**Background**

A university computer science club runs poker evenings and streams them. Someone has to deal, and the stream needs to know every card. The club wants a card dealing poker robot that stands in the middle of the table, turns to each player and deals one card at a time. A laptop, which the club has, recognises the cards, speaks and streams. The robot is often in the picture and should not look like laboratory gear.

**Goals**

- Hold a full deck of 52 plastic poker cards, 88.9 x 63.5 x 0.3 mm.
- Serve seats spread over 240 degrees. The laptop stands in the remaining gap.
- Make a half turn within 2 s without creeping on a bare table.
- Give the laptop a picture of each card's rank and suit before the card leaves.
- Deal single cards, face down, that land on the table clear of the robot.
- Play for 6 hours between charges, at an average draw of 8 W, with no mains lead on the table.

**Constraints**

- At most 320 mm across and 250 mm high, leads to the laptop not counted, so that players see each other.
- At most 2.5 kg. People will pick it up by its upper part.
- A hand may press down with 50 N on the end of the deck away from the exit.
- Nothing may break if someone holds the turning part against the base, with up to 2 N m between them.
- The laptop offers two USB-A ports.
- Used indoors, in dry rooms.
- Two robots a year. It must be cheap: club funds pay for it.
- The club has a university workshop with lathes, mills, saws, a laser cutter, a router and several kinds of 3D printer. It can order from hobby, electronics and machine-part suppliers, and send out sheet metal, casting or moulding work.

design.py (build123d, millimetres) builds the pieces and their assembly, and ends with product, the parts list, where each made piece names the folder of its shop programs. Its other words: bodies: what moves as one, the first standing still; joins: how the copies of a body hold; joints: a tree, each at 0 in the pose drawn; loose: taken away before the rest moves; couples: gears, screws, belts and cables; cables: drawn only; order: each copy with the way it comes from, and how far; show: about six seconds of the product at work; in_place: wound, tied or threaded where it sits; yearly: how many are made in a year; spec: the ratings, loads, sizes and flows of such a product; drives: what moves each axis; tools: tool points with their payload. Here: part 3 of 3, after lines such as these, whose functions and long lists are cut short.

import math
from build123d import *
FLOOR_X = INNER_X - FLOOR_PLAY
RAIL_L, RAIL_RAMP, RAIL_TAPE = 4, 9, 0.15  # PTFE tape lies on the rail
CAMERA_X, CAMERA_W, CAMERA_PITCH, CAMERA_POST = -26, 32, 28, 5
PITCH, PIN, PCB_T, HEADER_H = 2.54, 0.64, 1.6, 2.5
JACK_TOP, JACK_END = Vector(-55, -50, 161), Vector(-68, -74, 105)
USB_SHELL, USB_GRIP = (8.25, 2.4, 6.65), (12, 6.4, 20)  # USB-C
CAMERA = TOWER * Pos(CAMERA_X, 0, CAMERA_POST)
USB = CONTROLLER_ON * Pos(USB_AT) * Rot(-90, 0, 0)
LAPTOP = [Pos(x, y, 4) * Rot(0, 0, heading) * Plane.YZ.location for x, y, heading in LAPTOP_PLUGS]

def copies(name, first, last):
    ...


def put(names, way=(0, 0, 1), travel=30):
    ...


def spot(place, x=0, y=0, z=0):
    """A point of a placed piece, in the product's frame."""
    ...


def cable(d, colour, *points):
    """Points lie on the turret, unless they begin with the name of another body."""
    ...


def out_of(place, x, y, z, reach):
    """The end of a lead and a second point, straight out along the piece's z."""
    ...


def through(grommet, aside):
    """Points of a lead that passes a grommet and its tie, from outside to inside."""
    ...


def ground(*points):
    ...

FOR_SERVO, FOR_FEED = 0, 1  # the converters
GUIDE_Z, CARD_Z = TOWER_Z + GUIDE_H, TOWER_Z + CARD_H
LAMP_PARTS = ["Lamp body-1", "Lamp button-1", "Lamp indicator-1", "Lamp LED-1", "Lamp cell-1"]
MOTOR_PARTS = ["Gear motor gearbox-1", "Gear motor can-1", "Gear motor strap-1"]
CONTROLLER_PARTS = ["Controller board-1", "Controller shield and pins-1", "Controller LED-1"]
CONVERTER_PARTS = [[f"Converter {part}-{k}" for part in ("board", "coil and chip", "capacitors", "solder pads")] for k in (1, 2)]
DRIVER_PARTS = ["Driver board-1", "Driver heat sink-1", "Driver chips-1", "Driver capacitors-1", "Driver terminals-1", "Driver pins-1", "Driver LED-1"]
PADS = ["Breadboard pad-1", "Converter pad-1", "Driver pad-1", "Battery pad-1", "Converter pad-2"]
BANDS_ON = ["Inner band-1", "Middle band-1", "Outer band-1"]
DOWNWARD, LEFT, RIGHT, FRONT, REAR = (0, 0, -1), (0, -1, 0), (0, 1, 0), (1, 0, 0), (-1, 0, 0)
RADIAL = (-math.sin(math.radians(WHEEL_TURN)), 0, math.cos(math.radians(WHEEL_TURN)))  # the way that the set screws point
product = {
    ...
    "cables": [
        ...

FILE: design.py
        # controller and webcam to the laptop, each over 550 long; the full sweep takes 490
        cable(4.2, "black", spot(USB, 0, 0, -USB_GRIP[2] - 3), (31.5, -57, 137.5), (34.5, -59.5, 132.5), (39.5, -63.5, 124.5), (45, -71, 108), (47, -82, 90), (47, -96, 75), (45, -116, 61),
              *ground((34, -133, 46), (22, -145, 40), (8, -150, 39), (-6, -154, 32), (-16, -168, 16), (-18, -198, 4.5), (-10, -255, 2.5), (-45, -315, 2.5), (-125, -315, 2.5),
                      *out_of(LAPTOP[0], 0, 0, -25, -25)[::-1])),
        cable(3, "black", *out_of(CAMERA, -CAMERA_W / 2 + 3, 0, PCB_T + 5, 6.5), (-39, 0, 102), (-41, 0, 107.5), *through(0, 0)[::-1], (-64, -2, 110), (-76, -18, 111), (-85, -60, 107),
              *ground((-100, -74, 71), (-117, -92, 30), (-120, -104, 5), (-98, -116, 2), (-70, -134, 1.5), (-42, -175, 1.5), (-38, -240, 1.5), (-65, -275, 1.5), (-110, -265, 1.5),
                      *out_of(LAPTOP[1], 0, 0, -25, -25)[::-1])),
    ],
    "order": [
        {"put": ["Wood slice-1"]},
        {"group": "foot", "steps": [{"put": ["Foot-1"]}, put(copies("Foot insert", 1, 4), DOWNWARD), put(copies("Insert", 1, 4))]},
        put("@foot"), put(copies("Foot screw", 1, 4), DOWNWARD),
        {"group": "servo", "steps": [
            {"put": ["Servo case-1", "Servo output-1"]}, put(copies("Servo grommet", 1, 4), travel=15), put(copies("Servo eyelet", 1, 4), DOWNWARD),
            put("Servo horn-1"), put("Horn screw-1"), put(copies("Drive screw", 1, 4))]},
        put("@servo", travel=50), put(copies("Servo screw", 1, 4)),
        {"group": "cap", "steps": [{"put": ["Bearing cap-1"]}, put(["Bearing outer ring-1", "Bearing inner ring-1"], DOWNWARD), put("Turret hub-1"), put("Circlip-1", DOWNWARD)]},
        put("@cap"), put(copies("Long countersunk screw", 1, 4)),
        {"group": "tower", "steps": [
            {"put": ["Tower-1"]}, put(copies("Insert", 5, 8), DOWNWARD), put(copies("Insert", 9, 10), RIGHT), put("Insert-11"), put(copies("Short insert", 1, 4), travel=50),
            put(copies("Gate insert", 1, 2), REAR, 110), {"put": ["Bush-1"], "path": [[0, 25, 0], [40, 0, 0]]}, put("Bush-2", RIGHT, 40),
            put(["Switch housing-1", "Switch rocker-1"], REAR), put("Fuse holder-1", REAR, 35), put(copies("Grommet", 1, 2), REAR)]},
        {"group": "turret", "steps": [
            {"put": ["Base plate-1"]}, put(["Webcam board-1", "Webcam lens-1"]), put(copies("Webcam screw", 1, 4)),
            put("@tower", travel=50), put(copies("Long countersunk screw", 5, 8), DOWNWARD)]},
        put("@turret"), put(copies("Hub screw", 1, 4), travel=170), {"put": copies("Cable tie", 1, 2), "in_place": "tied"},
        {"group": "wheel", "steps": [
            {"put": ["Wheel hub-1"]}, put("Thin nut-1", RIGHT), put("Tyre-1", LEFT), *[put(band, LEFT) for band in BANDS_ON]]},
        {"group": "axle", "steps": [{"put": ["Coupler-1"]}, put("Thin nut-2", LEFT), put("Axle-1", LEFT), put("Set screw-2", RADIAL)]},
        put("@wheel", FRONT, 50), put("@axle", RIGHT, 115), put("Set screw-1", RADIAL, 40),
        {"group": "motor", "steps": [{"put": [*MOTOR_PARTS, "Gear motor shaft-1"]}, put("Clamp pad-1")]},
        put("@motor", RIGHT), put(copies("Motor screw", 1, 2), RIGHT), put("Clamp sleeve-1"), put("Clamp screw-1"),
        {"group": "floor", "steps": [{"put": ["Deck floor-1"]}, put("Rail tape-1")]},
        put("@floor", travel=50), put(copies("Countersunk screw", 1, 4), travel=50),
        {"group": "gate", "steps": [{"put": ["Gate-1"]}, put("Gate lip-1", REAR)]},
        {"put": ["@gate"], "path": [[-5, 0, 0], [0, 0, 45]]}, put(copies("Gate screw", 1, 2), REAR, 110),
        put(LAMP_PARTS, FRONT), put(PADS[:4], LEFT), put(PADS[4], REAR), put("Battery-1", LEFT, 40), put("Battery tape-1", (0, -1, 1)),
        put("Breadboard-1", LEFT), put("Pull-down resistor-1", LEFT), put(CONTROLLER_PARTS, LEFT),
        put(CONVERTER_PARTS[FOR_SERVO], LEFT), put(CONVERTER_PARTS[FOR_FEED], REAR), put(DRIVER_PARTS, LEFT),
        put(copies("Jumper plug", 1, 4)[::2], LEFT), put(copies("Jumper plug", 1, 4)[1::2], LEFT), put("Jumper socket-1", LEFT), put("Jumper socket-2", LEFT),
        {"put": ["USB-C shell-1", "USB-C grip-1"], "path": [[0, 0, -7.5], [0, -50, 0]]},
        put("Servo lead socket-1", LEFT), put("Servo extension plug-1"), put("Barrel socket-1", REAR), put("Barrel plug-1", (JACK_END - JACK_TOP).normalized()),
        put(["USB-A shell-1", "USB-A grip-1"]), put(["USB-A shell-2", "USB-A grip-2"]), put("Card-1", travel=45), put("Deck-1", travel=45),
        {"group": "weight", "steps": [{"put": ["Deck weight-1"]}, put("Weight bar-1")]}, put("@weight"),
    ],
    "show": [
        {"move": {"turret": -75}, "seconds": 1.2}, {"move": {"turret": 75}, "seconds": 1.8}, {"move": {"turret": -30}, "seconds": 1.2},
        {"move": {"feed": 177}, "seconds": 1.5},
    ],
    "spec": {"grams": 1630, "volts": 11.1, "watts": 8, "run_hours": 6,
             "loads": [{"joint": "turret", "newton_metres": 2}, {"joint": "feed", "newton_metres": 0.08},
                       {"on": "Deck floor-1", "newtons": 50, "way": [0, 0, -1], "at": [RAIL_L / 2 - FLOOR_X, 0, CARD_Z]}]},
}
